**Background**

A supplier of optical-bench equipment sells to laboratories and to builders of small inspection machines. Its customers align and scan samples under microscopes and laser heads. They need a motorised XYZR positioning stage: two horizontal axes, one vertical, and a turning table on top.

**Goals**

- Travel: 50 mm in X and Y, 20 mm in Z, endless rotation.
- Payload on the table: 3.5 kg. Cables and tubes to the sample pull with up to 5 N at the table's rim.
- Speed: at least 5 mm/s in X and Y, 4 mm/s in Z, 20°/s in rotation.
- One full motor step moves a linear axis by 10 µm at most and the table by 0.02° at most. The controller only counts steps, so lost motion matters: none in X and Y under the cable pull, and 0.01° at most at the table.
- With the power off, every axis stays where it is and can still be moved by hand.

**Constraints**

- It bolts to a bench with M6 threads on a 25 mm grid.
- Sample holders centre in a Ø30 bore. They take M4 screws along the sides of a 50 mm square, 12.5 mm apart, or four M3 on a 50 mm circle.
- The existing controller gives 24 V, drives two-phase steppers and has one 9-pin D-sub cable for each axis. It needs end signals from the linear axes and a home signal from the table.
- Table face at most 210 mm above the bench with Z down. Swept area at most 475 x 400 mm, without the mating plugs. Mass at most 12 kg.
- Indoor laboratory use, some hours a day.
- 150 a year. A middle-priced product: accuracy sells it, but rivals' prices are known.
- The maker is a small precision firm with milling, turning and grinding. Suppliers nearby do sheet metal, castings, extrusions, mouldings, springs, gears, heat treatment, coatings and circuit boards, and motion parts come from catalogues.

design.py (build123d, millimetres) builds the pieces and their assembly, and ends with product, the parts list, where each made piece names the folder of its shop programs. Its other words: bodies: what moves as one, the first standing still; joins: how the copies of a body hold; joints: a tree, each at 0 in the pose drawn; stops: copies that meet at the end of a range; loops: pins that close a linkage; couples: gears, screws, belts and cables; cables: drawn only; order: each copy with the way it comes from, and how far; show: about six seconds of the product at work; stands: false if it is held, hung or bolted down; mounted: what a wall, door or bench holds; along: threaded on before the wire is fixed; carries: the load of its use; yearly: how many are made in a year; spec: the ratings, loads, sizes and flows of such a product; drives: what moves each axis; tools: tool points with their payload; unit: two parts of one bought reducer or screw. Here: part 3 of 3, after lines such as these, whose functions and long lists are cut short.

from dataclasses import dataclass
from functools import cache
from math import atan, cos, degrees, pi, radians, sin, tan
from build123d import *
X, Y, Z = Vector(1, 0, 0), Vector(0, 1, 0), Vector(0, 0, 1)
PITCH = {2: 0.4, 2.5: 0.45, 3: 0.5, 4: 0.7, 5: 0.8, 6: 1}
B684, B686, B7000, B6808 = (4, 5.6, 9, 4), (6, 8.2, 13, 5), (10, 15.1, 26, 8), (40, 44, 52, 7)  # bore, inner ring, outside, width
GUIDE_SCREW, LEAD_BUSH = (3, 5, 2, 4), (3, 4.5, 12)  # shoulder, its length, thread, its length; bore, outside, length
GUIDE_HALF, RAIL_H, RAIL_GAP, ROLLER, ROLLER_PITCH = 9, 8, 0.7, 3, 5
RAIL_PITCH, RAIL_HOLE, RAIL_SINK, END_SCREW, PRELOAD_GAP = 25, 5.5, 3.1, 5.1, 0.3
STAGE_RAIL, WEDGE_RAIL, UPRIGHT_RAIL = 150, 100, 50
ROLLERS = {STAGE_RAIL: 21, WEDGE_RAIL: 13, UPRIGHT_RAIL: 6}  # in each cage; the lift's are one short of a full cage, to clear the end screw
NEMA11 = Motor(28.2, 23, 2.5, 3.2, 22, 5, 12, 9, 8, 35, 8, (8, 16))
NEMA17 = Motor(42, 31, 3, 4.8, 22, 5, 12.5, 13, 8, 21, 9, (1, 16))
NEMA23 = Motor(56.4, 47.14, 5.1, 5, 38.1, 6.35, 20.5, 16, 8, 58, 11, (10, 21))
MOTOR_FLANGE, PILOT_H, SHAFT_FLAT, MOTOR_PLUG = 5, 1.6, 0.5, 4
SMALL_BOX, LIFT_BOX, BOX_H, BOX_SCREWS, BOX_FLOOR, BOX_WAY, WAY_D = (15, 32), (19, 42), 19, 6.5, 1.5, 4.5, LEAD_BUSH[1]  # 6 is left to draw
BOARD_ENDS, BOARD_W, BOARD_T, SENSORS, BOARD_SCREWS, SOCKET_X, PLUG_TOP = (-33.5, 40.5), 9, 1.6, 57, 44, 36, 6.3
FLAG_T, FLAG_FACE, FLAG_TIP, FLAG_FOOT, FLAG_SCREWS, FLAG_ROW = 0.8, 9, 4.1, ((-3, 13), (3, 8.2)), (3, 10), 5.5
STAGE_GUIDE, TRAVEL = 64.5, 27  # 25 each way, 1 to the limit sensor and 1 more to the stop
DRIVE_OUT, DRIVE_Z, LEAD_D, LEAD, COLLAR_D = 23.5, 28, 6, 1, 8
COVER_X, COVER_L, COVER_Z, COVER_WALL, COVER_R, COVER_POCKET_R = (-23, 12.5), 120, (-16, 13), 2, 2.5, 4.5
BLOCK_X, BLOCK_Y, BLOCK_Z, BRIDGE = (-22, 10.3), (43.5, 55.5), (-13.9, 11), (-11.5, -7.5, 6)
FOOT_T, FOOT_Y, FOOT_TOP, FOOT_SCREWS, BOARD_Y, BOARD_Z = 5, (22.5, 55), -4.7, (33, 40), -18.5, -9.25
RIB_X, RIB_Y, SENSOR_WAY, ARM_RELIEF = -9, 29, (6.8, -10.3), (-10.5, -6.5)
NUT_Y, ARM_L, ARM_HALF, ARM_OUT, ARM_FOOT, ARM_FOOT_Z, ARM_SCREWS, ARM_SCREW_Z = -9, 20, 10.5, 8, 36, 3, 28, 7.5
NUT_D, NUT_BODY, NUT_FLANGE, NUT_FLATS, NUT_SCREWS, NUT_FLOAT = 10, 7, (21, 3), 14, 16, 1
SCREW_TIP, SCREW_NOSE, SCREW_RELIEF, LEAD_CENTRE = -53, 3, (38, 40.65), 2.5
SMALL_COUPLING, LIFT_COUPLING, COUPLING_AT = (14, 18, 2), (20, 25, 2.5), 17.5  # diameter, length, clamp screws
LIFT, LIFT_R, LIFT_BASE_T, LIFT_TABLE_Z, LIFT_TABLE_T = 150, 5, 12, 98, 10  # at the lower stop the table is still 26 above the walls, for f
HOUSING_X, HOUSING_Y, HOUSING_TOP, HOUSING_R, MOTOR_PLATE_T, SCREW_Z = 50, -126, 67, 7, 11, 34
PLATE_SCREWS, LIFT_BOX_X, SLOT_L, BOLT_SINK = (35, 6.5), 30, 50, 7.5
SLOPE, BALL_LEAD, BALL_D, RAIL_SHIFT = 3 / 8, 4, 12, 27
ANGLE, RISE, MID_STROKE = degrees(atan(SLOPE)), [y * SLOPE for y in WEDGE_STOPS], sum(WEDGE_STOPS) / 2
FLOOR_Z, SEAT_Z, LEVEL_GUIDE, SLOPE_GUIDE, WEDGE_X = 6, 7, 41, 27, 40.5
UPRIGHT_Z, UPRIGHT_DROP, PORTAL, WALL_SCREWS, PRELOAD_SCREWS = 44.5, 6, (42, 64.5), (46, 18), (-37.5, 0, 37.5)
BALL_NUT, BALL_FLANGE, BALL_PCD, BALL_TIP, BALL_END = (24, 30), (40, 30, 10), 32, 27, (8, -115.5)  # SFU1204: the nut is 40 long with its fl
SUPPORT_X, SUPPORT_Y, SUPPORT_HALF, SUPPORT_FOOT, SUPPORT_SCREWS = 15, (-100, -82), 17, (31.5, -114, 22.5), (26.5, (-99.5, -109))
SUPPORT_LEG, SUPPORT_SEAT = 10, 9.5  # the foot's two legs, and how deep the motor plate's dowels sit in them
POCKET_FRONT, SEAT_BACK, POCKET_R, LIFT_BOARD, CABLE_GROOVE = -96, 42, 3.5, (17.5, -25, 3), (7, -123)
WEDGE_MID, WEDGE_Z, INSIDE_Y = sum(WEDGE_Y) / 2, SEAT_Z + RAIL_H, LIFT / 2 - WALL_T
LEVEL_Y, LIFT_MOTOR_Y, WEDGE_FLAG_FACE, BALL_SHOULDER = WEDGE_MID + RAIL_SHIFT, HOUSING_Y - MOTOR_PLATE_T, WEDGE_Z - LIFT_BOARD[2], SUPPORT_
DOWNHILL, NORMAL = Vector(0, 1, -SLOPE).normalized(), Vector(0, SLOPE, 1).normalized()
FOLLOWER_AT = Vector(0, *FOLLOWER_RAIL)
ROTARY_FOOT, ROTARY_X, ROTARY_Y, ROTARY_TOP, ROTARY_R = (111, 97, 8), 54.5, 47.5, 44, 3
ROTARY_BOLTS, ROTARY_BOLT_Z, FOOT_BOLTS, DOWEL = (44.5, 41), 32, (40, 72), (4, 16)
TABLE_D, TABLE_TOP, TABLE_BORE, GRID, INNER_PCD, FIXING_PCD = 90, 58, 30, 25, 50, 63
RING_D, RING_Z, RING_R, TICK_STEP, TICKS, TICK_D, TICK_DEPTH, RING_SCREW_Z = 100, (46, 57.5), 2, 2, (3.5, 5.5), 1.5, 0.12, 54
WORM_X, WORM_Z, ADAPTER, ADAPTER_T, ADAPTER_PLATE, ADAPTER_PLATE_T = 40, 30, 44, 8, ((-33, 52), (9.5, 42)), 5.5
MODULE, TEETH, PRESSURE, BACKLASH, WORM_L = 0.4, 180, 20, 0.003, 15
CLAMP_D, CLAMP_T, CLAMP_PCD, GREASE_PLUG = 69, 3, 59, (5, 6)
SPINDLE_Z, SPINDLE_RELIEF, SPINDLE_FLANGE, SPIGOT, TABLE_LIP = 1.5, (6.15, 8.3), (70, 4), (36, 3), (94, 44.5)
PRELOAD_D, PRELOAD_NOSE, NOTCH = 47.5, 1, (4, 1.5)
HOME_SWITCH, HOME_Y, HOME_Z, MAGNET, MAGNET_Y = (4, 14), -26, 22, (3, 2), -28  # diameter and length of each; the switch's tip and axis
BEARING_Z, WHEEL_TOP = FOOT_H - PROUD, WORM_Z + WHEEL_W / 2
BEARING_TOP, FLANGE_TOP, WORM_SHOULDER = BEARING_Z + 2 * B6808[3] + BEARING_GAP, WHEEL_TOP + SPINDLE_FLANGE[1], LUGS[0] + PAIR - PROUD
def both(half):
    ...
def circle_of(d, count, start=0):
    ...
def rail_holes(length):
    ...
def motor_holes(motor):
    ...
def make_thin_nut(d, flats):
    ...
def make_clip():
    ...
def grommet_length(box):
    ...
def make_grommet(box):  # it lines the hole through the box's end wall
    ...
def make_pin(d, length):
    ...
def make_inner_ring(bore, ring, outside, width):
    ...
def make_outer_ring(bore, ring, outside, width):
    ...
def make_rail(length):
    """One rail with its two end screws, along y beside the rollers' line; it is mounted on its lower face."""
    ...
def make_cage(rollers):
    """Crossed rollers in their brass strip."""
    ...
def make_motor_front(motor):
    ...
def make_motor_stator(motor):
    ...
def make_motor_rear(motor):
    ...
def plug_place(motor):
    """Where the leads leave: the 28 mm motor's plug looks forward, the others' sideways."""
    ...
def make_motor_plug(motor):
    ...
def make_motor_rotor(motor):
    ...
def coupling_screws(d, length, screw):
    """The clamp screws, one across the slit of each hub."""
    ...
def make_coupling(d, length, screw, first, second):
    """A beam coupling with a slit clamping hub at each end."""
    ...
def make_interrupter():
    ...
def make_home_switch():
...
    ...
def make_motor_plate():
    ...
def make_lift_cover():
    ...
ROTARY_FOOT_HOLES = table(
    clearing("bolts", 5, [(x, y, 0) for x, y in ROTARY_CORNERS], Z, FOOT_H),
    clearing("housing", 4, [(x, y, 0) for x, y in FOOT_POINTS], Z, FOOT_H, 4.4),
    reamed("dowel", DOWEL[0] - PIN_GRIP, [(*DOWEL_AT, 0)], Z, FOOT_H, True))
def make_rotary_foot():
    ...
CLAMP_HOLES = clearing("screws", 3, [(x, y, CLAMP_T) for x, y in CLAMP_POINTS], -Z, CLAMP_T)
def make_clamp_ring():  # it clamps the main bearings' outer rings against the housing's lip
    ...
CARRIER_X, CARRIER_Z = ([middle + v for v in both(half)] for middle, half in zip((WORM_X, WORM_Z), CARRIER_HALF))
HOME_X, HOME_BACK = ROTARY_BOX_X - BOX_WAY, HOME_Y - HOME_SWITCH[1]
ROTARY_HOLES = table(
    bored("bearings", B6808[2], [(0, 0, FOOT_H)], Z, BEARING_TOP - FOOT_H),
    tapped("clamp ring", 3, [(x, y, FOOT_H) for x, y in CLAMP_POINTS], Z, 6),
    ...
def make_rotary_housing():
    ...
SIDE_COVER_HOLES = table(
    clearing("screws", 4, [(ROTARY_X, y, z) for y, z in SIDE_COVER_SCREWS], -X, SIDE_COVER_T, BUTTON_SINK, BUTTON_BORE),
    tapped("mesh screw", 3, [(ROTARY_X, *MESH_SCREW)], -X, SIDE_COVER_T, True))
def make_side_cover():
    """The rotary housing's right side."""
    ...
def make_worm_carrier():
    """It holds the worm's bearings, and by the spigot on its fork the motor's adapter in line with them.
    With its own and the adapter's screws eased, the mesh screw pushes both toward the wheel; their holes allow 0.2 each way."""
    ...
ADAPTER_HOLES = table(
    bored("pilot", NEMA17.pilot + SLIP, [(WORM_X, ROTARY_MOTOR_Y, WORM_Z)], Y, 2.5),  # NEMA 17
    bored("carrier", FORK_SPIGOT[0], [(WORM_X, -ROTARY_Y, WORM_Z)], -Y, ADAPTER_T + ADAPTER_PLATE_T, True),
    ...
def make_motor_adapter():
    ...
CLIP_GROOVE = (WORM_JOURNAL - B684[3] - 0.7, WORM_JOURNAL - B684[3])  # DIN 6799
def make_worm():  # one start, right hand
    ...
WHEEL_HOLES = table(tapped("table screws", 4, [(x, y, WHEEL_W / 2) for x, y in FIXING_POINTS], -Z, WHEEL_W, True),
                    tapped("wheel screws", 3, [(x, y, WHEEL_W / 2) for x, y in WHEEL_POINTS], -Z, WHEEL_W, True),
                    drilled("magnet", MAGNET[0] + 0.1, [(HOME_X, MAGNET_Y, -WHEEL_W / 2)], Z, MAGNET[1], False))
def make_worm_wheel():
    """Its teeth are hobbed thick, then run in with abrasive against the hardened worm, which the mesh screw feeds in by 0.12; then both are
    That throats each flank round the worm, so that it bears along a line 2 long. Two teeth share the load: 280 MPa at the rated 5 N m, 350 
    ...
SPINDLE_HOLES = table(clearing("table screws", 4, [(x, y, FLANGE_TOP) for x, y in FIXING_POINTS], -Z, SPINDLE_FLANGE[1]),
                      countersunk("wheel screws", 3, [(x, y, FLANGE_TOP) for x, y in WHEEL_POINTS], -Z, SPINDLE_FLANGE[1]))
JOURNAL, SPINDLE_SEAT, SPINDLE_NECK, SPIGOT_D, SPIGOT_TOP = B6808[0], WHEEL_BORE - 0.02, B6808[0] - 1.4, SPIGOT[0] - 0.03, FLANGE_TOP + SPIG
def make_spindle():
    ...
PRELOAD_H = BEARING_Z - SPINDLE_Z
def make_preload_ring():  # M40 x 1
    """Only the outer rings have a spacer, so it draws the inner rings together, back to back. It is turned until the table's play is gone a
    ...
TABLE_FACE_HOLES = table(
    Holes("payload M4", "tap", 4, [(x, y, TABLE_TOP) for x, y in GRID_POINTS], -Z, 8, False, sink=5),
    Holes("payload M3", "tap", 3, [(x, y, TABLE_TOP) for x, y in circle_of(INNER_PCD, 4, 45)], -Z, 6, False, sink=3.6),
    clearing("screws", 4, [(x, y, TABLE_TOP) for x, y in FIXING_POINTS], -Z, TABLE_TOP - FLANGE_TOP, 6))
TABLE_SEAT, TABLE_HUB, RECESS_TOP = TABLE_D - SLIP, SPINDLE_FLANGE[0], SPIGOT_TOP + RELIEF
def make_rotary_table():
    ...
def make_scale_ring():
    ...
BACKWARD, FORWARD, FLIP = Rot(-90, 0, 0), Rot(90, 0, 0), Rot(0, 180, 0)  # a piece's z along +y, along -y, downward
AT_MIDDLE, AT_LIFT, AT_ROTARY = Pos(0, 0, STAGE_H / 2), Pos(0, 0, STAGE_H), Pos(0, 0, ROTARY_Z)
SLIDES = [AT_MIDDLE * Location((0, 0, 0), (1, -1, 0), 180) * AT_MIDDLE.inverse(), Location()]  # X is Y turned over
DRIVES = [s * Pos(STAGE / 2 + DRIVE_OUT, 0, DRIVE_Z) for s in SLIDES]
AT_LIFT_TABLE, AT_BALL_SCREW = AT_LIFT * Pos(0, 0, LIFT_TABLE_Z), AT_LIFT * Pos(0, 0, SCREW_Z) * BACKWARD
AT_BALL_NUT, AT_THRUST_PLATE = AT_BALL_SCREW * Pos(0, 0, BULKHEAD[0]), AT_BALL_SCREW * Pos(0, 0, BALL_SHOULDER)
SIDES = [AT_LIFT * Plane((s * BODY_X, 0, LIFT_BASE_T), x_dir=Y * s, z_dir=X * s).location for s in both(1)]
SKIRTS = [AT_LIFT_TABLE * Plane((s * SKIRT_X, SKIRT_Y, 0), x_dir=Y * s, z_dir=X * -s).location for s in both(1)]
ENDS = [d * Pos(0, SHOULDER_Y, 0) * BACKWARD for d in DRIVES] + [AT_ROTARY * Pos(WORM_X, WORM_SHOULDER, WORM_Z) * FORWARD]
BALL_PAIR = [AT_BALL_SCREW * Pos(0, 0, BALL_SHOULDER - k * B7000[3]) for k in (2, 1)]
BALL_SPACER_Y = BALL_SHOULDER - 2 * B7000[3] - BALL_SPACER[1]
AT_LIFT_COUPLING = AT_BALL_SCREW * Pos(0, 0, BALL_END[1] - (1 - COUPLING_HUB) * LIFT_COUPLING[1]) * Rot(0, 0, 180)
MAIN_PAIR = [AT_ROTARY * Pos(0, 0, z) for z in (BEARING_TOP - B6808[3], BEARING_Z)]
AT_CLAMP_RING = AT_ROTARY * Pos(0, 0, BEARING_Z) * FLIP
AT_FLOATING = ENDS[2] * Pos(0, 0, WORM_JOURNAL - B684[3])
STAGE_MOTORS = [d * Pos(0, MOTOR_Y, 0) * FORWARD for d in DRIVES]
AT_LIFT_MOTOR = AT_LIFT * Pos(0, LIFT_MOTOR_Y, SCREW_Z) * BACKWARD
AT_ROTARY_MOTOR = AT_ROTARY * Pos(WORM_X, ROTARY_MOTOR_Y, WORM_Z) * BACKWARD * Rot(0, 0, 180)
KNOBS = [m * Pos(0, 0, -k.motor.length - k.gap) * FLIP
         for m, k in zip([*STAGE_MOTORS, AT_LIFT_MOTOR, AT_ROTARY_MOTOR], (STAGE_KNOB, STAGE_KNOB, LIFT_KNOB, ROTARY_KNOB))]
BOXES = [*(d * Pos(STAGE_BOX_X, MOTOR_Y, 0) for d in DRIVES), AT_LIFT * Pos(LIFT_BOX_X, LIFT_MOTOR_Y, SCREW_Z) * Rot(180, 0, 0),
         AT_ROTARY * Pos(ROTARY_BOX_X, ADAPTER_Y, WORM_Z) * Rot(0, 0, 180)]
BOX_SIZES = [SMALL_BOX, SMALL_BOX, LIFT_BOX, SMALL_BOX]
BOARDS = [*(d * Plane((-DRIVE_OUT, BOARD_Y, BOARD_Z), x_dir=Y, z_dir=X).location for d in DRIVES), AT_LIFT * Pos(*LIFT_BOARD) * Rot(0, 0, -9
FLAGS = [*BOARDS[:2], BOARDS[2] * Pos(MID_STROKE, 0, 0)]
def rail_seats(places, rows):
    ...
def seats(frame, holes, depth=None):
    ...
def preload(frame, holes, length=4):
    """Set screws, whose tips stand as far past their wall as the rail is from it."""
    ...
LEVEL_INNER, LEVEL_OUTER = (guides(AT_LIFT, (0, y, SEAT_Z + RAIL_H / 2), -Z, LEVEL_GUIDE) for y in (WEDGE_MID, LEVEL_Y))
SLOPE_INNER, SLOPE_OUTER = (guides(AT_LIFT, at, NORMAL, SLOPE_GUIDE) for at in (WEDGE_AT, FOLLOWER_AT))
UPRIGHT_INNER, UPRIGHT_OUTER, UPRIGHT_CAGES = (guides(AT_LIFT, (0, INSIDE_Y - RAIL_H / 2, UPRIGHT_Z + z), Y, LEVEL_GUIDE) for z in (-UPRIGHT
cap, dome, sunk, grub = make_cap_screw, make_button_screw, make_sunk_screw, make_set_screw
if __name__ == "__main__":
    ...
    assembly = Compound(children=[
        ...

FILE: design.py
        *[b * Pos(x, 0, BOARD_T) * make_interrupter() for b in BOARDS for x in both(SENSORS / 2)],  # Photo-interrupter
        *[b * Pos(SOCKET_X, 0, BOARD_T) * make_board_socket() for b in BOARDS],  # Board socket
        *[p * cap(2, 6) for b in BOARDS[:2] for p in seats(b, BOARD_HOLES)],  # Board screw
        *[f * make_slide_flag() for f in FLAGS[:2]],  # Slide flag
        *[p * cap(2, 4) for f, face in zip(FLAGS, (FLAG_FACE, FLAG_FACE, WEDGE_FLAG_FACE)) for p in seats(f, flag_holes(face))],  # Flag screw

        AT_LIFT * make_lift_base(),  # Lift base-1
        *[AT_LIFT * Pos(x, y, LIFT_BASE_T - BOLT_SINK) * cap(6, 14) for x, y in LIFT_POINTS],  # Lift bolt
        BOARDS[2] * make_board_hatch(),  # Board hatch-1
        *[p * sunk(2.5, 6) for p in seats(BOARDS[2], HATCH_HOLES["screws"])],  # Hatch screw
        *[p * cap(2, 4) for p in seats(BOARDS[2], BOARD_HOLES)],  # Lift board screw
        AT_LIFT * make_wedge(),  # Wedge-1
        FLAGS[2] * make_wedge_flag(),  # Wedge flag-1
        AT_LIFT * make_follower(),  # Follower-1
        *[g * make_rail(WEDGE_RAIL) for g in LEVEL_INNER + SLOPE_INNER],  # Wedge inner rail
        *[g * FLIP * make_rail(WEDGE_RAIL) for g in LEVEL_OUTER + SLOPE_OUTER],  # Wedge outer rail
        *[g * make_cage(7) for g in LEVEL_OUTER + SLOPE_OUTER],  # Wedge roller cage
        *[g * make_rail(UPRIGHT_RAIL) for g in UPRIGHT_INNER],  # Upright inner rail
        *[g * FLIP * make_rail(UPRIGHT_RAIL) for g in UPRIGHT_OUTER],  # Upright outer rail
        *[g * make_cage(5) for g in UPRIGHT_CAGES],  # Upright roller cage
        *[p * cap(3, 10) for p in rail_seats(LEVEL_INNER + SLOPE_INNER, rail_holes(WEDGE_RAIL))],  # Wedge rail screw
        *[p * cap(3, 10) for p in rail_seats(UPRIGHT_INNER, rail_holes(UPRIGHT_RAIL))],  # Upright rail screw
        *[p * dome(4, 8) for p in seats(AT_LIFT, LIFT_BASE_HOLES["rail screws"])],  # Level rail screw
        *[p * cap(4, 12) for h in FOLLOWER_BORES for p in seats(AT_LIFT, h)],  # Follower rail screw
        *[p * cap(4, 8) for p in seats(AT_LIFT, BACK_WALL_HOLES["rail screws"])],  # Wall rail screw
        *[p * grub(3, 4) for h in (LIFT_BASE_HOLES, FOLLOWER_HOLES, BACK_WALL_HOLES) for p in preload(AT_LIFT, h["preload"])],  # Lift preload screw
        AT_BALL_SCREW * make_ball_screw(),  # Ball screw-1
        AT_BALL_NUT * make_ball_nut(),  # Ball nut-1
        *[p * dome(4, 16) for p in seats(AT_BALL_NUT, BALL_NUT_HOLES)],  # Ball nut screw
        AT_LIFT * make_bearing_block(),  # Bearing block-1
        *[p * cap(4, 20) for p in seats(AT_LIFT, SUPPORT_HOLES["foot"])],  # Bearing block screw
        *[p * make_pin(*DOWEL) for p in seats(AT_LIFT, SUPPORT_HOLES["dowels"], SUPPORT_SEAT)],  # Motor plate dowel
        *[p * make_inner_ring(*B7000) for p in BALL_PAIR],  # Thrust bearing inner ring
        *[p * make_outer_ring(*B7000) for p in BALL_PAIR],  # Thrust bearing outer ring
        AT_THRUST_PLATE * make_thrust_plate(),  # Thrust plate-1
        *[p * dome(3, 8) for p in seats(AT_THRUST_PLATE, THRUST_HOLES)],  # Thrust plate screw

        AT_BALL_SCREW * Pos(0, 0, BALL_SPACER_Y) * make_ball_screw_spacer(),  # Ball screw spacer-1
        AT_BALL_SCREW * Pos(0, 0, BALL_SPACER_Y) * FLIP * make_thin_nut(10, 16),  # Ball screw lock nut-1
        AT_LIFT_COUPLING * make_coupling(*LIFT_COUPLING, NEMA23.shaft, BALL_END[0]),  # Lift coupling-1
        *[p * cap(2.5, 8) for p in seats(AT_LIFT_COUPLING, coupling_screws(*LIFT_COUPLING))],  # Lift coupling screw
        AT_LIFT * make_front_wall(),  # Front wall-1
        AT_LIFT * make_back_wall(),  # Back wall-1
        *[p * cap(3, 12) for p in seats(AT_LIFT, LIFT_BASE_HOLES["walls"])],  # Wall screw
        *[s * make_side_plate() for s in SIDES],  # Side plate
        *[p * sunk(3, 8) for s in SIDES for p in seats(s, SIDE_HOLES["screws"])],  # Side plate screw
        AT_LIFT * make_motor_plate(),  # Motor plate-1
        *[p * cap(5, 14) for p in seats(AT_LIFT, MOTOR_PLATE_HOLES["base"])],  # Motor plate screw
        AT_LIFT * make_lift_cover(),  # Lift cover-1
        *[p * cap(2.5, 12) for p in seats(AT_LIFT, LIFT_BASE_HOLES["cover"])],  # Lift cover screw
        AT_LIFT_MOTOR * make_motor_front(NEMA23),  # Lift motor front bell-1
        AT_LIFT_MOTOR * make_motor_stator(NEMA23),  # Lift motor stator-1
        AT_LIFT_MOTOR * make_motor_rear(NEMA23),  # Lift motor rear bell-1
        AT_LIFT_MOTOR * plug_place(NEMA23).location * make_motor_plug(NEMA23),  # Lift motor plug-1
        AT_LIFT_MOTOR * make_motor_rotor(NEMA23),  # Lift motor rotor-1
        *[p * cap(5, 14) for p in seats(AT_LIFT, MOTOR_PLATE_HOLES["motor"], -MOTOR_FLANGE)],  # Lift motor screw
        KNOBS[2] * make_lift_knob(),  # Lift knob-1
        BOXES[2] * make_lift_plug_box(),  # Lift plug box-1
        BOXES[2] * Pos(BOX_WAY, LIFT_BOX[1], 0) * BACKWARD * make_grommet(LIFT_BOX),  # Lift grommet-1
        *[p * cap(2.5, 12) for p in seats(AT_LIFT, MOTOR_PLATE_HOLES["box"])],  # Lift box screw
        AT_LIFT_TABLE * make_lift_table(),  # Lift table-1
        *[p * cap(5, 12) for p in seats(AT_LIFT_TABLE, LIFT_TABLE_HOLES["follower"])],  # Lift table screw
        *[s * make_skirt() for s in SKIRTS],  # Skirt
        *[p * dome(3, 6) for s in SKIRTS for p in seats(s, SKIRT_HOLES)],  # Skirt screw

        AT_ROTARY * make_rotary_foot(),  # Rotary foot-1
        *[p * cap(4, 10) for p in seats(AT_ROTARY, ROTARY_FOOT_HOLES["housing"])],  # Foot screw
        AT_ROTARY * Pos(*DOWEL_AT, -DOWEL_OUT) * make_pin(*DOWEL),  # Dowel-1
        AT_ROTARY * make_rotary_housing(),  # Rotary housing-1
        *[p * cap(5, 40) for p in seats(AT_ROTARY, ROTARY_HOLES["bolts"])],  # Rotary bolt
        *[p * make_inner_ring(*B6808) for p in MAIN_PAIR],  # Main bearing inner ring
        *[p * make_outer_ring(*B6808) for p in MAIN_PAIR],  # Main bearing outer ring
        AT_ROTARY * Pos(0, 0, BEARING_Z + B6808[3]) * make_ring_spacer(),  # Ring spacer-1
        AT_CLAMP_RING * make_clamp_ring(),  # Clamp ring-1
        *[p * dome(3, 8) for p in seats(AT_CLAMP_RING, CLAMP_HOLES)],  # Clamp ring screw
        AT_ROTARY * make_spindle(),  # Spindle-1
        AT_ROTARY * Pos(0, 0, SPINDLE_Z) * make_preload_ring(),  # Preload ring-1
        AT_ROTARY * Pos(0, JOURNAL / 2 + 4, SPINDLE_Z + (PRELOAD_H - PRELOAD_NOSE) / 2) * BACKWARD * grub(3, 4),  # Locking screw-1
        AT_ROTARY * Pos(0, 0, WORM_Z) * make_worm_wheel(),  # Worm wheel-1
        *[p * sunk(3, 10) for p in seats(AT_ROTARY, SPINDLE_HOLES["wheel screws"])],  # Wheel screw
        seats(AT_ROTARY * Pos(0, 0, WORM_Z), WHEEL_HOLES["magnet"], MAGNET[1])[0] * make_pin(*MAGNET),  # Home magnet-1
        AT_ROTARY * Pos(HOME_X, HOME_Y, HOME_Z) * FORWARD * make_home_switch(),  # Home switch-1
        seats(AT_ROTARY, ROTARY_HOLES["grease"])[0] * grub(*GREASE_PLUG),  # Grease plug-1
        ENDS[2] * make_worm(),  # Worm-1
        AT_FLOATING * make_inner_ring(*B684),  # Floating bearing inner ring-1
        AT_FLOATING * make_outer_ring(*B684),  # Floating bearing outer ring-1
        ENDS[2] * Pos(0, 0, CLIP_GROOVE[0]) * make_clip(),  # Worm clip-1
        AT_ROTARY * make_worm_carrier(),  # Worm carrier-1
        *[p * cap(3, 16) for p in seats(AT_ROTARY, ROTARY_HOLES["carrier"])],  # Carrier screw
        AT_ROTARY * make_side_cover(),  # Side cover-1
        *[p * dome(4, 10) for p in seats(AT_ROTARY, SIDE_COVER_HOLES["screws"])],  # Side cover screw
        seats(AT_ROTARY, SIDE_COVER_HOLES["mesh screw"], ROTARY_X - CARRIER_X[1] - 4)[0] * grub(3, 4),  # Mesh screw-1
        AT_ROTARY * make_motor_adapter(),  # Motor adapter-1
        *[p * dome(4, 8) for p in seats(AT_ROTARY, ADAPTER_HOLES["housing"])],  # Adapter screw
        AT_ROTARY_MOTOR * make_motor_front(NEMA17),  # Rotary motor front bell-1
        AT_ROTARY_MOTOR * make_motor_stator(NEMA17),  # Rotary motor stator-1
        AT_ROTARY_MOTOR * make_motor_rear(NEMA17),  # Rotary motor rear bell-1
        AT_ROTARY_MOTOR * plug_place(NEMA17).location * make_motor_plug(NEMA17),  # Rotary motor plug-1
        AT_ROTARY_MOTOR * make_motor_rotor(NEMA17),  # Rotary motor rotor-1
        *[p * cap(3, 8) for p in seats(AT_ROTARY, ADAPTER_HOLES["motor"])],  # Rotary motor screw
        KNOBS[3] * make_rotary_knob(),  # Rotary knob-1
        *[p * cap(2.5, 6) for p in seats(AT_ROTARY, ADAPTER_HOLES["box"])],  # Rotary box screw
        AT_ROTARY * make_rotary_table(),  # Rotary table-1
        *[p * cap(4, 25) for p in seats(AT_ROTARY, TABLE_FACE_HOLES["screws"])],  # Table screw
        AT_ROTARY * make_scale_ring(),  # Scale ring-1
        AT_ROTARY * Pos(0, TABLE_SEAT / 2 + 4, RING_SCREW_Z) * BACKWARD * grub(3, 4),  # Ring screw-1
    ])


# ---------------------------------------------------------------- product
def at(place, *point):
    return [round(v, 3) for v in (place * Pos(*point)).position]


def way(place, direction):
    return [round(v, 4) for v in (place * Pos(direction)).position - place.position]


def one(*names, k=1):
    return [f"{name}-{k}" for name in names]


def some(name, count, k=1):
    """The k-th lot of count copies."""
    return [f"{name}-{n + 1}" for n in range((k - 1) * count, k * count)]


def put(copies, source, travel):
    return {"put": [copies] if isinstance(copies, str) else copies, "from": [round(v, 4) for v in source], "travel": travel}


def group(name, first, *steps):
    return {"group": name, "steps": [{"put": [first] if isinstance(first, str) else first}, *steps]}


def made(name, material="aluminium 6061-T6", finish="#2c2d30 anodised", **more):
    return {name: {"folder": name.lower().replace(" ", "_"), "material": material, "finish": finish, **more}}


def thread(male, d, pitch, start, end):
    return {"male": male, "d": d, "pitch": pitch, "from": list(start), "to": list(end)}


def clamp_threads(d, length, screw):
    return [thread(False, screw, PITCH[screw], (x, -0.3, z), (x, -0.37 * d, z)) for x, _, z in coupling_screws(d, length, screw).mouths]


def standard(size, *names, **more):
    return {name: {"bought": size, **more} for name in names}


MOTOR_PARTS = ("front bell", "stator", "rear bell", "plug", "rotor")


def stepper(name, motor, label, bells, grams):
    tapped_face = [thread(False, motor.screw, PITCH[motor.screw], (x, y, 0), (x, y, -motor.deep)) for x, y in motor_holes(motor) if motor is not NEMA23]
    looks = zip(MOTOR_PARTS, (bells, "#38393c paint", bells, "white plastic", "steel"), ("aluminium", "steel", "aluminium", "PA6", "steel"), grams)
    parts = {f"{name} motor {part}": {"bought": label, "finish": finish, "material": material, "grams": g} for part, finish, material, g in looks}
    if tapped_face:
        parts[f"{name} motor front bell"]["threads"] = tapped_face
    return parts


def roller_guide(name, length, grams):
    label = f"crossed roller slide guide VR3-{length} x {ROLLERS[length]}Z with end screws"
    threads = [thread(False, 4, 0.7, (-RAIL_HOLE, y, -RAIL_H / 2), (-RAIL_HOLE, y, RAIL_H / 2 - RAIL_SINK)) for y in rail_holes(length)]
    rail = {"bought": label, "finish": "steel", "material": "bearing steel 100Cr6", "grams": grams[0]}
    return {f"{name} inner rail": rail, f"{name} outer rail": {**rail, "threads": threads},
            f"{name} roller cage": {"bought": label, "finish": "brass", "material": "bearing steel 100Cr6", "grams": grams[1]}}


def guide_unit(name, k):
    return one(f"{name} inner rail", f"{name} outer rail", f"{name} roller cage", k=k)


def bearing(name, k):
    return one(f"{name} bearing inner ring", f"{name} bearing outer ring", k=k)


def motor_unit(name, k=1):
    return one(*(f"{name} motor {part}" for part in MOTOR_PARTS), k=k)


def box_steps(name, box, grommet, k):
    out = way(BOXES[k - 1], X)
    return group(name, box, put(f"D-sub plug-{k}", out, 12), put(some("Jack post", 2, k), out, 10), put(grommet, way(BOXES[k - 1], Y), 15),
                 *[put(f"Lead bush-{2 * k}", way(BOXES[k - 1], -Y), 15)] * (k < 4))


def board_steps(name, k):
    return group(name, f"Limit board-{k}", put(some("Photo-interrupter", 2, k) + [f"Board socket-{k}"], way(BOARDS[k - 1], Z), 8))


def knob_steps(knob, k):
    return [put(knob, way(KNOBS[k - 1], Z), 20), put(f"Knob screw-{k}", way(KNOBS[k - 1], Y), 20)]


def slide_steps(k, plate):
    up, out = way(SLIDES[k - 1], Z), way(SLIDES[k - 1], X)
    return [put(f"Stop pin-{k}", up, 12), *(put(guide_unit("Stage", n), up, 15) for n in (2 * k - 1, 2 * k)),
            put(some("Inner rail screw", 8, k) + some("Rail end screw", 4, k), up, 15),
            put(plate, up, 20), put(some("Outer rail screw", 12, k), up, 20), put(some("Stage preload screw", 6, k), out, 8)]


def drive_steps(k, axis):
    out, rear, fore = (way(DRIVES[k - 1], v) for v in (X, Y, -Y))
    return [board_steps(f"{axis} limits", k), put(f"@{axis} limits", out, 15), put(some("Board screw", 2, k), out, 12),
            group(f"{axis} arm", f"Nut arm-{k}", put(f"Slide flag-{k}", way(DRIVES[k - 1], -X), 15),
                  put(some("Flag screw", 2, k), way(DRIVES[k - 1], -X), 15)),
            put(some("Arm pin", 2, k), out, 8), put(f"@{axis} arm", out, 15), put(some("Arm screw", 2, k), out, 40),
            put(f"Lead nut-{2 * k - 1}", fore, 15), put(some("Nut screw", 2, k), fore, 12), put(f"Nut spring-{k}", rear, 25), put(f"Lead nut-{2 * k}", rear, 15),
            put(some("Nut guide screw", 2, k), rear, 14),
            group(f"{axis} bracket", f"Drive bracket-{k}", put(f"Lead bush-{2 * k - 1}", fore, 15)),
            put(some("Bracket pin", 2, k), out, 8), put(f"@{axis} bracket", out, 15), put(some("Bracket screw", 2, k), out, 45),
            put(f"Lead screw-{k}", rear, 145), *(put(bearing("Shaft", n), rear, 50) for n in (2 * k - 1, 2 * k)),
            put(f"Bearing retainer-{k}", rear, 40), put(some("Retainer screw", 2, k), rear, 45),
            put(f"Bearing spacer-{k}", rear, 45), put(f"Lock nut-{k}", rear, 45), put(f"Coupling-{k}", rear, 40),
            put(motor_unit("Stage", k), rear, 25), put(some("Stage motor screw", 4, k), fore, 12), put(some("Coupling screw", 2, k), out, 15),
            box_steps(f"{axis} box", f"Plug box-{k}", f"Grommet-{k}", k),
            put(f"@{axis} box", out, 20), put(some("Stage box screw", 2, k), fore, 12), *knob_steps(f"Stage knob-{k}", k),
            put(f"Drive cover-{k}", out, 40), put(some("Drive cover screw", 2, k), Z, 10)]


def slide_bodies(k):
    """Of one axis: what is fast to the outer plate, to the middle plate, and what turns with the screw."""
    outer = [*some("Stage outer rail", 2, k), *some("Outer rail screw", 12, k), *some("Stage preload screw", 6, k), *one("Nut arm", "Nut spring", "Slide flag", k=k),
             *(c for name in ("Arm pin", "Arm screw", "Lead nut", "Nut screw", "Nut guide screw", "Flag screw") for c in some(name, 2, k))]
    middle = [*one("Stop pin", "Drive bracket", "Drive cover", "Bearing retainer", "Plug box", "D-sub plug", "Grommet", "Limit board", "Board socket", k=k), *motor_unit("Stage", k)[:4],
              *some("Inner rail screw", 8, k), *some("Rail end screw", 4, k), *some("Stage motor screw", 4, k),
              *(c for name in ("Stage inner rail", "Stage roller cage", "Lead bush", "Drive cover screw", "Stage box screw", "Shaft bearing outer ring", "Retainer screw",
                               "Bracket pin", "Bracket screw", "Jack post", "Photo-interrupter", "Board screw") for c in some(name, 2, k))]
    screw = [*one("Lead screw", "Bearing spacer", "Lock nut", "Coupling", "Stage motor rotor", "Stage knob", "Knob screw", k=k), *some("Shaft bearing inner ring", 2, k),
             *some("Coupling screw", 2, k)]
    return outer, middle, screw


def cable(d, finish, body, *stations):
    return {"d": d, "finish": finish, "through": [[body, at(place, *point), way(place, Vector(heading).normalized())] for place, point, heading in stations]}


def motor_leads(k, body, motor, place, bend):
    """The four phase leads, from the motor's plug through the box's outer end to the D-sub's cups."""
    (wide, long), plug, box = BOX_SIZES[k - 1], place * plug_place(motor).location, BOXES[k - 1]
    side = 1 if Vector(way(plug, Y)).dot(Vector(way(box, Z))) > 0 else -1
    leads, d = [], 1.3 if motor is NEMA23 else 0.9  # AWG 22 for 2 A, AWG 26 for the rest
    for n, colour in enumerate(("blue", "orange", "red", "yellow")):
        across, (dx, dz) = (n - 1.5) * (motor.boss[1] - 3) / 6.5, circle_of(1.5 * d, 4, 225 - 90 * n)[0]
        leads.append(cable(d, f"{colour} plastic", body, (plug, (0, side * across, MOTOR_PLUG - 0.5), Z),
                           *((box, (x + dx, y, dz), heading) for x, y, heading in bend), (box, (BOX_WAY + dx, long + 4 - grommet_length((wide, long)), dz), -Y),
                           (box, (wide - 7, long / 2 + 2.77 * (n - 1.5), dz), (1, -1, 0))))
    return leads


def board_plug(k):
    return BOARDS[k - 1], (SOCKET_X, 0, BOARD_T + PLUG_TOP - 0.6), Z


def sensor_lead(k, body, *stations):
    (wide, long), box = BOX_SIZES[k - 1], BOXES[k - 1]
    return cable(1, "grey plastic", body, *stations, (box, (BOX_WAY, 2, 0), Y), (box, (wide - 7, long / 2 - 4, 0), (1, 1, 0)))


(X_OUTER, X_MIDDLE, X_SCREW), (Y_OUTER, Y_MIDDLE, Y_SCREW) = slide_bodies(1), slide_bodies(2)
BRIGHT, UP, DOWN, FRONT, BACK, LEFT, RIGHT = {"finish": "stainless steel"}, Z, -Z, -Y, Y, -X, X
LIFT_SLEEVE = [(BOX_WAY + 8.5, LIFT_BOX[1] + 20, -Y), (BOX_WAY, LIFT_BOX[1] + 2, -Y)]
DUPLEX, RING_STEEL = "ball bearing 686-ZZ, 6 x 13 x 5, of a pair matched for preload back to back", {"finish": "steel", "material": "bearing steel 100Cr6"}
THRUST_PAIR = "angular contact ball bearing 7000A, 10 x 26 x 8, of a pair matched for preload back to back"  # each bears 2.7 kN of thrust; the motor stalls at 1.7
BALL_LABEL = f"ball screw SFU1204 with flanged nut D{BALL_NUT[0]} L{BALL_NUT[1] + BALL_FLANGE[2]}, ends machined"

product = {
    "name": "Motorised XYZR positioning stage",
    "yearly": 150,
    "pieces": {
        **{name: piece for n in ("Base plate", "Middle plate", "Top plate", "Drive bracket", "Drive cover", "Nut arm", "Stage knob", "Plug box", "Lift base", "Board hatch", "Wedge", "Follower",
                                 "Bearing block", "Front wall", "Back wall", "Side plate", "Motor plate", "Lift cover", "Lift knob", "Lift plug box", "Lift table", "Rotary foot",
                                 "Rotary housing", "Side cover", "Worm carrier", "Motor adapter", "Rotary knob", "Rotary table", "Scale ring") for name, piece in made(n).items()},
        **made("Lead screw", "alloy steel 42CrMo4", "steel", threads=[thread(True, LEAD_D, LEAD, (0, 0, LEAD_TIP + SCREW_NOSE), (0, 0, LEAD_RELIEF[0]))]),
        **made("Lead nut", "phosphor bronze", "bronze", threads=[thread(False, LEAD_D, LEAD, (0, 0, -NUT_BODY), (0, 0, NUT_FLANGE[1]))]),
        **made("Nut spring", "spring steel", "steel"),
        **made("Skirt", "aluminium 5052-H32"),
        **{name: piece for n in ("Bearing retainer", "Thrust plate", "Slide flag", "Wedge flag", "Clamp ring") for name, piece in made(n, "stainless steel 304", "stainless steel").items()},
        **{name: piece for n in ("Bearing spacer", "Ball screw spacer", "Ring spacer") for name, piece in made(n, "steel C45", "steel").items()},
        **made("Spindle", "steel C45", "steel", threads=[thread(True, B6808[0], 1, (0, 0, SPINDLE_Z), (0, 0, SPINDLE_RELIEF[0]))]),
        **made("Preload ring", "steel C45", "steel", threads=[thread(False, B6808[0], 1, (0, 0, 0), (0, 0, PRELOAD_H))]),
        **made("Worm", "alloy steel 42CrMo4", "steel"),
        **made("Worm wheel", "phosphor bronze", "bronze"),
        **made("Limit board", "FR4", "green"),
        **stepper("Stage", NEMA11, "stepper motor NEMA 11, 28 x 51, two shafts, the front one 12 long, 24 V drive, 0.67 A, 0.12 N m", "#303134 paint", (12, 120, 14, 1, 45)),
        **stepper("Lift", NEMA23, "stepper motor NEMA 23, 57 x 77, two shafts, 24 V drive, 2 A, 1.2 N m", "aluminium", (60, 620, 75, 2, 290)),
        **stepper("Rotary", NEMA17, "stepper motor NEMA 17, 42 x 38, two shafts, the front one 12.5 long, 24 V drive, 1.7 A, 0.4 N m", "aluminium", (30, 150, 32, 1, 65)),
        **roller_guide("Stage", STAGE_RAIL, (69, 5)), **roller_guide("Wedge", WEDGE_RAIL, (46, 2)), **roller_guide("Upright", UPRIGHT_RAIL, (24, 1.5)),
        "Ball screw": {"bought": BALL_LABEL, "finish": "steel", "material": "steel", "grams": 104,
                       "threads": [thread(True, 10, 1, (0, 0, BALL_SPACER_Y - 5.5), (0, 0, BALL_SPACER_Y + 2))]},
        "Ball nut": {"bought": BALL_LABEL, "finish": "steel", "material": "steel", "grams": 147},
        "Coupling": {"bought": "clamping beam coupling D14 L18, relieved, bores 5 and 5", "finish": "aluminium", "material": "aluminium", "grams": 6, "threads": clamp_threads(*SMALL_COUPLING)},
        "Lift coupling": {"bought": "clamping beam coupling D20 L25, relieved, bores 6.35 and 8", "finish": "aluminium", "material": "aluminium", "grams": 17, "threads": clamp_threads(*LIFT_COUPLING)},
        "Nut guide screw": {"bought": "socket shoulder screw, shoulder 3 x 5, thread M2 x 4", "finish": "stainless steel", "material": "stainless steel 304", "grams": 0.6,
                            "threads": [thread(True, GUIDE_SCREW[2], PITCH[GUIDE_SCREW[2]], (0, 0, 0), (0, 0, -GUIDE_SCREW[3]))]},
        "Lead bush": {"bought": "silicone cable sleeve for a 4.5 mm hole, bore 3, 12 long", "finish": "black rubber", "material": "silicone", "grams": 0.15},
        **{name: {"bought": f"push-in rubber sleeve grommet for a 6 mm hole, bore 4.2, cut to {grommet_length(box):g} long", "finish": "black rubber", "material": "rubber", "grams": 0.2}
           for name, box in (("Grommet", SMALL_BOX), ("Lift grommet", LIFT_BOX))},
        "D-sub plug": {"bought": "D-sub DE-9 male panel plug, solder cups, 5 A", "finish": "nickel", "material": "steel", "grams": 5},
        "Jack post": {"bought": "D-sub jack post 4-40, stud M3 x 5", "finish": "nickel", "material": "brass", "grams": 1, "threads": [thread(True, 3, 0.5, (0, 0, 0), (0, 0, -5))]},
        "Photo-interrupter": {"bought": "slotted photo-interrupter, SMD, 2.2 mm gap, 30 V", "finish": "black plastic", "material": "PC", "grams": 0.1},
        "Home switch": {"bought": "Hall switch, side-sensing, round body 4 x 14, NPN, 5 to 28 V, 10 mA, with three leads", "finish": "black plastic", "material": "PC", "grams": 0.4},
        "Board socket": {"bought": "JST SH socket BM04B-SRSS-TB with its plug SHR-04V-S, 4 poles, 1 A", "finish": "white plastic", "material": "PA6", "grams": 0.1},
        **standard(DUPLEX, "Shaft bearing inner ring", **RING_STEEL, grams=0.9), **standard(DUPLEX, "Shaft bearing outer ring", **RING_STEEL, grams=1.8),
        **standard("BEARING 684", "Floating bearing inner ring", "Floating bearing outer ring"),
        **standard(THRUST_PAIR, "Thrust bearing inner ring", **RING_STEEL, grams=6), **standard(THRUST_PAIR, "Thrust bearing outer ring", **RING_STEEL, grams=13),
        **standard("ball bearing 6808-ZZ, 40 x 52 x 7", "Main bearing inner ring", **RING_STEEL, grams=12),
        **standard("ball bearing 6808-ZZ, 40 x 52 x 7", "Main bearing outer ring", **RING_STEEL, grams=21),
        # Lock nuts, set screws and all screws on turning parts go in with removable thread-locker, which no join lists
        **standard("ISO4035 M6x0.75", "Lock nut"), **standard("ISO4035 M10x1", "Ball screw lock nut"),
        **standard("ISO2338 6x12", "Stop pin"), **standard("ISO2338 4x16", "Dowel", "Motor plate dowel"), **standard("ISO2338 3x8", "Bracket pin", "Arm pin"),
        **standard("DIN6799 3.2", "Worm clip"), **standard("MAGNET 3x2", "Home magnet"), **standard("ISO4026 M5x6", "Grease plug"),
        **standard("ISO4026 M3x4", "Stage preload screw", "Lift preload screw", "Knob screw", "Ring screw", "Locking screw", "Mesh screw"),
        **standard("ISO4762 M2x4", "Flag screw", "Lift board screw"), **standard("ISO4762 M2x6", "Retainer screw", "Board screw", "Coupling screw"),
        **standard("ISO4762 M2.5x6", "Rotary box screw", "Stage motor screw", **BRIGHT), **standard("ISO4762 M2.5x8", "Nut screw", "Lift coupling screw", **BRIGHT),
        **standard("ISO4762 M2.5x12", "Lift cover screw", "Lift box screw"),
        **standard("ISO4762 M3x8", "Rail end screw", "Rotary motor screw"), **standard("ISO4762 M3x16", "Carrier screw"),
        **standard("ISO4762 M3x10", "Inner rail screw", "Arm screw", "Wedge rail screw", "Upright rail screw"), **standard("ISO4762 M3x12", "Bracket screw", "Wall screw"),
        **standard("ISO4762 M4x8", "Wall rail screw"), **standard("ISO4762 M4x10", "Outer rail screw", "Foot screw"),
        **standard("ISO4762 M4x12", "Follower rail screw"), **standard("ISO7380 M4x16", "Ball nut screw"),
        **standard("ISO4762 M4x20", "Bearing block screw"), **standard("ISO4762 M4x25", "Table screw"),
        **standard("ISO4762 M5x12", "Lift table screw"), **standard("ISO4762 M5x14", "Motor plate screw", "Lift motor screw", **BRIGHT),
        **standard("ISO4762 M5x40", "Rotary bolt"), **standard("ISO4762 M6x14", "Lift bolt"),
        **standard("ISO7380 M2.5x8", "Stage box screw"), **standard("ISO7380 M4x8", "Level rail screw", "Adapter screw"),
        **standard("ISO7380 M3x6", "Skirt screw"), **standard("ISO7380 M3x8", "Thrust plate screw", "Clamp ring screw"), **standard("ISO7380 M4x10", "Side cover screw"),
        **standard("ISO10642 M2.5x6", "Drive cover screw", "Hatch screw", **BRIGHT), **standard("ISO10642 M3x8", "Side plate screw", **BRIGHT),
        **standard("ISO10642 M3x10", "Wheel screw"),
    },
    "bodies": {
        "base": ["Base plate-1", *X_OUTER],
        "X carriage": ["Middle plate-1", *X_MIDDLE, *Y_MIDDLE],
        "X screw": X_SCREW,
        "Y screw": Y_SCREW,
        "Y carriage": ["Top plate-1", *Y_OUTER, *one("Lift base", "Board hatch", "Bearing block", "Thrust plate", "Front wall", "Back wall", "Motor plate", "Lift cover", "Lift plug box", "Lift grommet"),
                       *motor_unit("Lift")[:4], *one("Limit board", "Board socket", "D-sub plug", k=3), *some("Lift preload screw", 3), "Lift preload screw-8", "Lift preload screw-9",
                       *(c for name in ("Photo-interrupter", "Lead bush", "Jack post") for c in some(name, 2, 3)),
                       *(c for name in ("Wedge outer rail", "Wedge roller cage", "Upright outer rail", "Upright roller cage", "Thrust bearing outer ring", "Hatch screw", "Lift board screw", "Side plate",
                                        "Motor plate dowel", "Motor plate screw", "Lift box screw") for c in some(name, 2)),
                       *(c for name in ("Lift bolt", "Wall rail screw", "Bearing block screw", "Thrust plate screw", "Lift cover screw", "Lift motor screw") for c in some(name, 4)),
                       *some("Wall screw", 6), *some("Level rail screw", 8), *some("Side plate screw", 8)],
        "ball screw": [*one("Ball screw", "Ball screw spacer", "Ball screw lock nut", "Lift coupling", "Lift motor rotor", "Lift knob"), "Knob screw-3",
                       *some("Thrust bearing inner ring", 2), *some("Lift coupling screw", 2)],
        "wedge": [*one("Wedge", "Wedge flag", "Ball nut"), *some("Flag screw", 2, 3), *some("Wedge inner rail", 4), *some("Wedge rail screw", 16), *some("Ball nut screw", 4)],
        "Z carriage": [*one("Follower", "Lift table", "Rotary foot", "Dowel", "Rotary housing", "Ring spacer", "Clamp ring", "Floating bearing outer ring", "Worm carrier", "Side cover",
                            "Mesh screw", "Grease plug", "Home switch", "Motor adapter"),
                       *motor_unit("Rotary")[:4], "Bearing retainer-3", "Plug box-3", "D-sub plug-4", "Grommet-3", "Lead bush-7", *some("Jack post", 2, 4), *some("Retainer screw", 2, 3),
                       *some("Shaft bearing outer ring", 2, 3), *some("Wedge outer rail", 2, 2), *some("Wedge roller cage", 2, 2), *some("Lift preload screw", 7)[3:],
                       *(c for name in ("Upright inner rail", "Skirt", "Main bearing outer ring", "Carrier screw", "Side cover screw", "Rotary box screw") for c in some(name, 2)),
                       *some("Rotary bolt", 3), *some("Adapter screw", 3), *some("Clamp ring screw", 6), *some("Follower rail screw", 8),
                       *(c for name in ("Upright rail screw", "Lift table screw", "Skirt screw", "Foot screw", "Rotary motor screw") for c in some(name, 4))],
        "worm": [*one("Worm", "Floating bearing inner ring", "Worm clip", "Rotary motor rotor", "Rotary knob"), *one("Bearing spacer", "Lock nut", "Coupling", k=3), "Knob screw-4",
                 *some("Shaft bearing inner ring", 2, 3), *some("Coupling screw", 2, 3)],
        "table": [*one("Spindle", "Preload ring", "Locking screw", "Worm wheel", "Home magnet", "Rotary table", "Scale ring", "Ring screw"), *some("Main bearing inner ring", 2), *some("Wheel screw", 2), *some("Table screw", 4)],
    },
    "joins": [
        *([f"Stop pin-{k}", "Middle plate-1", "press"] for k in (1, 2)),
        *([f"Coupling-{k}", shaft, "clamp"] for k, shafts in enumerate((one("Lead screw", "Stage motor rotor"), one("Lead screw", "Stage motor rotor", k=2), one("Worm", "Rotary motor rotor")), 1)
          for shaft in shafts),
        *(["Lift coupling-1", shaft, "clamp"] for shaft in one("Ball screw", "Lift motor rotor")),
        *([part, f"Limit board-{k}", "solder"] for k in (1, 2, 3) for part in [*some("Photo-interrupter", 2, k), f"Board socket-{k}"]),
        *([f"Grommet-{k}", f"Plug box-{k}", "press"] for k in (1, 2, 3)), ["Lift grommet-1", "Lift plug box-1", "press"],
        *([f"Lead bush-{k}", wall, "press"] for k, wall in enumerate(("Drive bracket-1", "Plug box-1", "Drive bracket-2", "Plug box-2", "Motor plate-1", "Lift plug box-1", "Motor adapter-1"), 1)),
        *([pin, "Middle plate-1", "press"] for pin in some("Bracket pin", 4)), *([pin, "Bearing block-1", "press"] for pin in some("Motor plate dowel", 2)),
        *([pin, plate, "press"] for k, plate in enumerate(one("Base plate", "Top plate"), 1) for pin in some("Arm pin", 2, k)),
        ["Main bearing inner ring-1", "Spindle-1", "press"], ["Dowel-1", "Rotary foot-1", "press"], ["Worm clip-1", "Worm-1", "snap"], ["Home magnet-1", "Worm wheel-1", "glue"], ["Home switch-1", "Rotary housing-1", "glue"],
    ],
    "joints": [
        {"name": "X", "type": "slide", "on": "base", "moves": "X carriage", "at": at(SLIDES[0], 0, 0, DRIVE_Z), "axis": [1, 0, 0], "range": [-TRAVEL, TRAVEL]},
        {"name": "Y", "type": "slide", "on": "X carriage", "moves": "Y carriage", "at": [0, 0, DRIVE_Z], "axis": [0, 1, 0], "range": [-TRAVEL, TRAVEL]},
        # Skirts and follower fill the opening under the table, which stays 26 above the back wall and side plates and ends behind the front wall
        {"name": "Z", "type": "slide", "on": "Y carriage", "moves": "Z carriage", "at": at(AT_LIFT, 0, INSIDE_Y - RAIL_H / 2, UPRIGHT_Z), "axis": [0, 0, 1], "range": RISE},
        {"name": "R", "type": "hinge", "on": "Z carriage", "moves": "table", "at": at(AT_ROTARY, 0, 0, BEARING_TOP), "axis": [0, 0, 1]},
        {"name": "wedge", "type": "slide", "on": "Y carriage", "moves": "wedge", "at": at(AT_LIFT, 0, WEDGE_MID, SEAT_Z + RAIL_H / 2), "axis": [0, 1, 0]},
        {"name": "X screw", "type": "hinge", "on": "X carriage", "moves": "X screw", "at": at(ENDS[0], 0, 0, 0), "axis": way(ENDS[0], Z)},
        {"name": "Y screw", "type": "hinge", "on": "X carriage", "moves": "Y screw", "at": at(ENDS[1], 0, 0, 0), "axis": way(ENDS[1], Z)},
        {"name": "ball screw", "type": "hinge", "on": "Y carriage", "moves": "ball screw", "at": at(AT_BALL_SCREW, 0, 0, SUPPORT_Y[1]), "axis": [0, 1, 0]},
        {"name": "worm", "type": "hinge", "on": "Z carriage", "moves": "worm", "at": at(ENDS[2], 0, 0, 0), "axis": [0, 1, 0]},
    ],
    "loops": [{"type": "slot", "between": ["wedge", "Z carriage"], "at": at(AT_LIFT, *FOLLOWER_AT), "axis": [1, 0, 0], "along": list(DOWNHILL)}],

    "couples": [
        *({"follows": f"{axis} screw", "drive": axis, "ratio": -360 / LEAD, "between": [f"Lead screw-{k}", nut]} for k, axis in enumerate("XY", 1) for nut in some("Lead nut", 2, k)),
        {"follows": "ball screw", "drive": "wedge", "ratio": -360 / BALL_LEAD, "between": ["Ball screw-1", "Ball nut-1"], "unit": True},
        # The mesh screw sets the backlash to 0.003, under half a full step, and takes up wear: a twentieth of a turn closes it by 0.02
        {"follows": "worm", "drive": "R", "ratio": -TEETH, "between": ["Worm-1", "Worm wheel-1"]},
    ],
    "stops": [
        *({"joint": joint, "at": end, "between": [f"Stop pin-{k}", plate]} for k, joint, plate in ((1, "X", "Base plate-1"), (2, "Y", "Top plate-1")) for end in both(TRAVEL)),
        *({"joint": "Z", "at": end, "between": ["Wedge-1", stop]} for end, stop in zip(RISE, ("Bearing block-1", "Back wall-1"))),
    ],
    # Running and holding torque of each motor through its gearing: lead screws at 24% less the sprung nuts' 0.01 N m, ball screw and wedge at 85%, worm at 21%.
    # R's driver is set to 0.9 A, for 0.14 N m running and 0.21 at a stall.
    "drives": [
        {"joint": "X", "by": ["Stage motor stator-1", "Stage motor rotor-1"], "rated": 75, "peak": 150, "speed": 6},
        {"joint": "Y", "by": ["Stage motor stator-2", "Stage motor rotor-2"], "rated": 75, "peak": 150, "speed": 6},
        {"joint": "Z", "by": ["Lift motor stator-1", "Lift motor rotor-1"], "rated": 2000, "peak": 4000, "speed": 5},
        {"joint": "R", "by": ["Rotary motor stator-1", "Rotary motor rotor-1"], "rated": 5, "peak": 8, "speed": 25},
    ],
    "tools": [{"on": "Rotary table-1", "at": at(AT_ROTARY, 0, 0, TABLE_TOP), "payload_kg": 3.5}],
    # Supply: the controller stands apart, with the four stepper drivers and the stop button that cuts them; each axis has its own DE-9.
    #   Motor rail, 24 V chopped, pins 6 to 9: X and Y 0.67 A, Z 2 A, R 0.9 A a phase, by four leads from each D-sub to its motor's plug.
    #   Sensor rail, 24 V 100 mA, pins 1 and 4: the limit boards of X, Y and Z, by four leads each; their open collectors go to pins 2 and 3.
    #   R's home switch, by three leads: its open collector goes to pin 2, and conducts once a turn, as the wheel's magnet passes.
    #   No brake, encoder or fan. Each plug box moves with its motor, so no cable crosses a joint.
    #   Leads are soldered to the D-sub before it is screwed down. Their crimped contacts are threaded through grommet and bushes, then clicked into the plugs' housings.
    "cables": [
        *motor_leads(1, "X carriage", NEMA11, STAGE_MOTORS[0], []), *motor_leads(2, "X carriage", NEMA11, STAGE_MOTORS[1], []),
        *motor_leads(3, "Y carriage", NEMA23, AT_LIFT_MOTOR, [(LIFT_SLEEVE[0][0] + 3.5, LIFT_BOX[1] + 24, -Y), *LIFT_SLEEVE]),
        cable(4, "black rubber", "Y carriage", *((BOXES[2], (x, y, 0), heading) for x, y, heading in LIFT_SLEEVE), (BOXES[2], (BOX_WAY, LIFT_BOX[1] - 3, 0), -Y)),
        *motor_leads(4, "Z carriage", NEMA17, AT_ROTARY_MOTOR, [(BOX_WAY + 2.5, SMALL_BOX[1] + 3.5, -Y)]),
        *(sensor_lead(k, "X carriage", board_plug(k), (d, (ARM_RELIEF[0] - 2, BOARD_Y + SOCKET_X, -ARM_HALF - 1), (1, 0, -1)), (d, (-6, BOARD_Y + SOCKET_X + 2, -ARM_HALF - 2.2), X),
                      (d, (SENSOR_WAY[0] - 1, RIB_Y + 2, -ARM_HALF - 2.2), Y), (d, (SENSOR_WAY[0], BLOCK_Y[0] - 2, SENSOR_WAY[1]), Y),
                      (d, (SENSOR_WAY[0], COVER_L / 2 + 1, SENSOR_WAY[1]), Y), (d, (STAGE_BOX_X + BOX_WAY, MOUNT_Y - 2, 0), Y)) for k, d in enumerate(DRIVES, 1)),
        sensor_lead(3, "Y carriage", board_plug(3), (AT_LIFT, (LIFT_BOARD[0], LIFT_BOARD[1] - SOCKET_X - 3.5, WEDGE_Z - 2), -Y), (AT_LIFT, (LIFT_BOARD[0], -78, FLOOR_Z + 1), -Y),
                    (AT_LIFT, (LIFT_BOARD[0], SUPPORT_FOOT[1] + 2, FLOOR_Z + 1), -Y), (AT_LIFT, (LIFT_BOARD[0], SUPPORT_FOOT[1] - 5, LIFT_BASE_T + 3), Z),
                    (AT_LIFT, (LIFT_BOARD[0] + 1.5, SUPPORT_FOOT[1] - 5, SUPPORT_FOOT[2]), (1, 0, 2)), (AT_LIFT, (LIFT_BOX_X + BOX_WAY, HOUSING_Y + 2, SCREW_Z), -Y)),
        sensor_lead(4, "Z carriage", (AT_ROTARY, (HOME_X, HOME_BACK, HOME_Z), -Y), (AT_ROTARY, (HOME_X, -ROTARY_Y, WORM_Z - 0.5), -Y)),
    ],
    "order": [
        group("XY stage", "Middle plate-1", *slide_steps(1, "Base plate-1"), *slide_steps(2, "Top plate-1"), *drive_steps(1, "X"), *drive_steps(2, "Y")),
        {"put": ["@XY stage"]},
        group("ball screw", ["Ball screw-1", "Ball nut-1"]),
        group("wedge", "Wedge-1", put("Wedge flag-1", DOWN, 10), put(some("Flag screw", 2, 3), DOWN, 12),
              *(put(guide_unit("Wedge", k), DOWN, 12) for k in (1, 2)), put(some("Wedge rail screw", 8), DOWN, 15),
              *(put(guide_unit("Wedge", k), NORMAL, 15) for k in (3, 4)), put(some("Wedge rail screw", 8, 2), NORMAL, 15),
              put("@ball screw", FRONT, 120), put(some("Ball nut screw", 4), FRONT, 45),
              put("Follower-1", NORMAL, 50), put(some("Follower rail screw", 8), NORMAL, 92), put(some("Lift preload screw", 7)[3:], LEFT, 8),
              *(put(guide_unit("Upright", k), BACK, 12) for k in (1, 2)), put(some("Upright rail screw", 4), BACK, 15)),
        group("support", "Bearing block-1", *(put(bearing("Thrust", k), BACK, 20) for k in (1, 2)),
              put("Thrust plate-1", BACK, 8), put(some("Thrust plate screw", 4), BACK, 12), put(some("Motor plate dowel", 2), FRONT, 12)),
        board_steps("Z limits", 3), group("hatch", "Board hatch-1", put("@Z limits", UP, 5), put(some("Lift board screw", 2), UP, 10)),
        box_steps("Z box", "Lift plug box-1", "Lift grommet-1", 3),
        group("motor plate", "Motor plate-1", put("@Z box", FRONT, 10), put(some("Lift box screw", 2), BACK, 18), put("Lead bush-5", BACK, 15)),
        group("lift motor", motor_unit("Lift"), put("Lift coupling-1", BACK, 15), put("Lift coupling screw-1", UP, 15)),
        group("lift", "Lift base-1", put("@wedge", UP, 20), put(some("Level rail screw", 8), DOWN, 15), put(some("Lift preload screw", 3), LEFT, 30),
              put("@support", FRONT, 50), put(some("Bearing block screw", 4), UP, 25),
              put("Ball screw spacer-1", FRONT, 35), put("Ball screw lock nut-1", FRONT, 30),
              put("Back wall-1", BACK, 20), put("Front wall-1", UP, 65), put(some("Wall screw", 6), DOWN, 20),
              put(some("Wall rail screw", 4), BACK, 15), put(["Lift preload screw-8", "Lift preload screw-9"], LEFT, 8),
              put("@motor plate", FRONT, 15), put(some("Motor plate screw", 2), FRONT, 22),
              put("@lift motor", FRONT, 70), put(some("Lift motor screw", 4), FRONT, 90), put("Lift coupling screw-2", UP, 15), *knob_steps("Lift knob-1", 3),
              put("Lift cover-1", UP, 60), put(some("Lift cover screw", 4), DOWN, 20),
              put("Side plate-1", LEFT, 22), put(some("Side plate screw", 4), LEFT, 12), put("Side plate-2", RIGHT, 22), put(some("Side plate screw", 4, 2), RIGHT, 12),
              put("@hatch", DOWN, 15), put(some("Hatch screw", 2), DOWN, 10)),
        group("lift table", "Lift table-1", put(some("Skirt", 2), DOWN, 10), put(some("Skirt screw", 4), DOWN, 55)),
        put("@lift", UP, 20), put(some("Lift bolt", 4), UP, 25), put("@lift table", UP, 55), put(some("Lift table screw", 4), UP, 20),
        group("spindle", "Spindle-1", put("Worm wheel-1", DOWN, 35), put(some("Wheel screw", 2), UP, 15), put("Home magnet-1", DOWN, 30)),
        group("worm", "Worm-1", put(bearing("Floating", 1), BACK, 8), put("Worm clip-1", way(ENDS[2], -X), 8)),
        group("worm carrier", "Worm carrier-1", put("@worm", FRONT, 85), *(put(bearing("Shaft", k), FRONT, 35) for k in (5, 6)),
              put("Bearing retainer-3", FRONT, 25), put(some("Retainer screw", 2, 3), FRONT, 28), put("Bearing spacer-3", FRONT, 25), put("Lock nut-3", FRONT, 25)),
        box_steps("R box", "Plug box-3", "Grommet-3", 4),
        group("rotary motor", motor_unit("Rotary"), put("Coupling-3", BACK, 12), put("Coupling screw-6", UP, 12)),
        group("adapter", "Motor adapter-1", put("@rotary motor", FRONT, 25), put(some("Rotary motor screw", 4), BACK, 20),
              put("@R box", LEFT, 25), put(some("Rotary box screw", 2), BACK, 12), put("Lead bush-7", BACK, 15), *knob_steps("Rotary knob-1", 4)),
        group("rotary", "Rotary housing-1", put(bearing("Main", 1), DOWN, 20), put("@spindle", UP, 50), put("Ring spacer-1", DOWN, 18), put(bearing("Main", 2), DOWN, 16),
              put("Preload ring-1", DOWN, 12), put("Locking screw-1", BACK, 8), put("Clamp ring-1", DOWN, 10), put(some("Clamp ring screw", 6), DOWN, 12),
              put("Rotary foot-1", DOWN, 12), put("Dowel-1", DOWN, 18), put(some("Foot screw", 4), DOWN, 18),
              put("@worm carrier", RIGHT, 28), put(some("Carrier screw", 2), BACK, 25), put("Side cover-1", RIGHT, 8), put(some("Side cover screw", 2), RIGHT, 15),
              put("Mesh screw-1", RIGHT, 8), put("Home switch-1", FRONT, 25), put("Grease plug-1", BACK, 10),
              put("@adapter", FRONT, 15), put(some("Adapter screw", 3), FRONT, 70), put("Coupling screw-5", UP, 22),
              put("Rotary table-1", UP, 20), put(some("Table screw", 4), UP, 35), put("Scale ring-1", UP, 15), put("Ring screw-1", BACK, 8)),
        put("@rotary", UP, 12), put(some("Rotary bolt", 3), UP, 65),
    ],
    "show": [
        {"move": {"X": 25, "Y": -25}, "seconds": 1},
        {"move": {"Z": 20, "R": 90}, "seconds": 1.5},
        {"move": {"X": -25, "R": 180}, "seconds": 1.2},
        {"move": {"Y": 25, "R": 270}, "seconds": 1.2},
        {"move": {"X": 0, "Y": 0, "Z": 0, "R": 360}, "seconds": 1.5},
    ],
    "carries": [{"on": ["Rotary table-1"], "newtons": 35}],
    "stands": False,  # it is bolted to a bench
    "mounted": ["Base plate-1"],
    "spec": {"grams": 10150, "volts": 24},
}
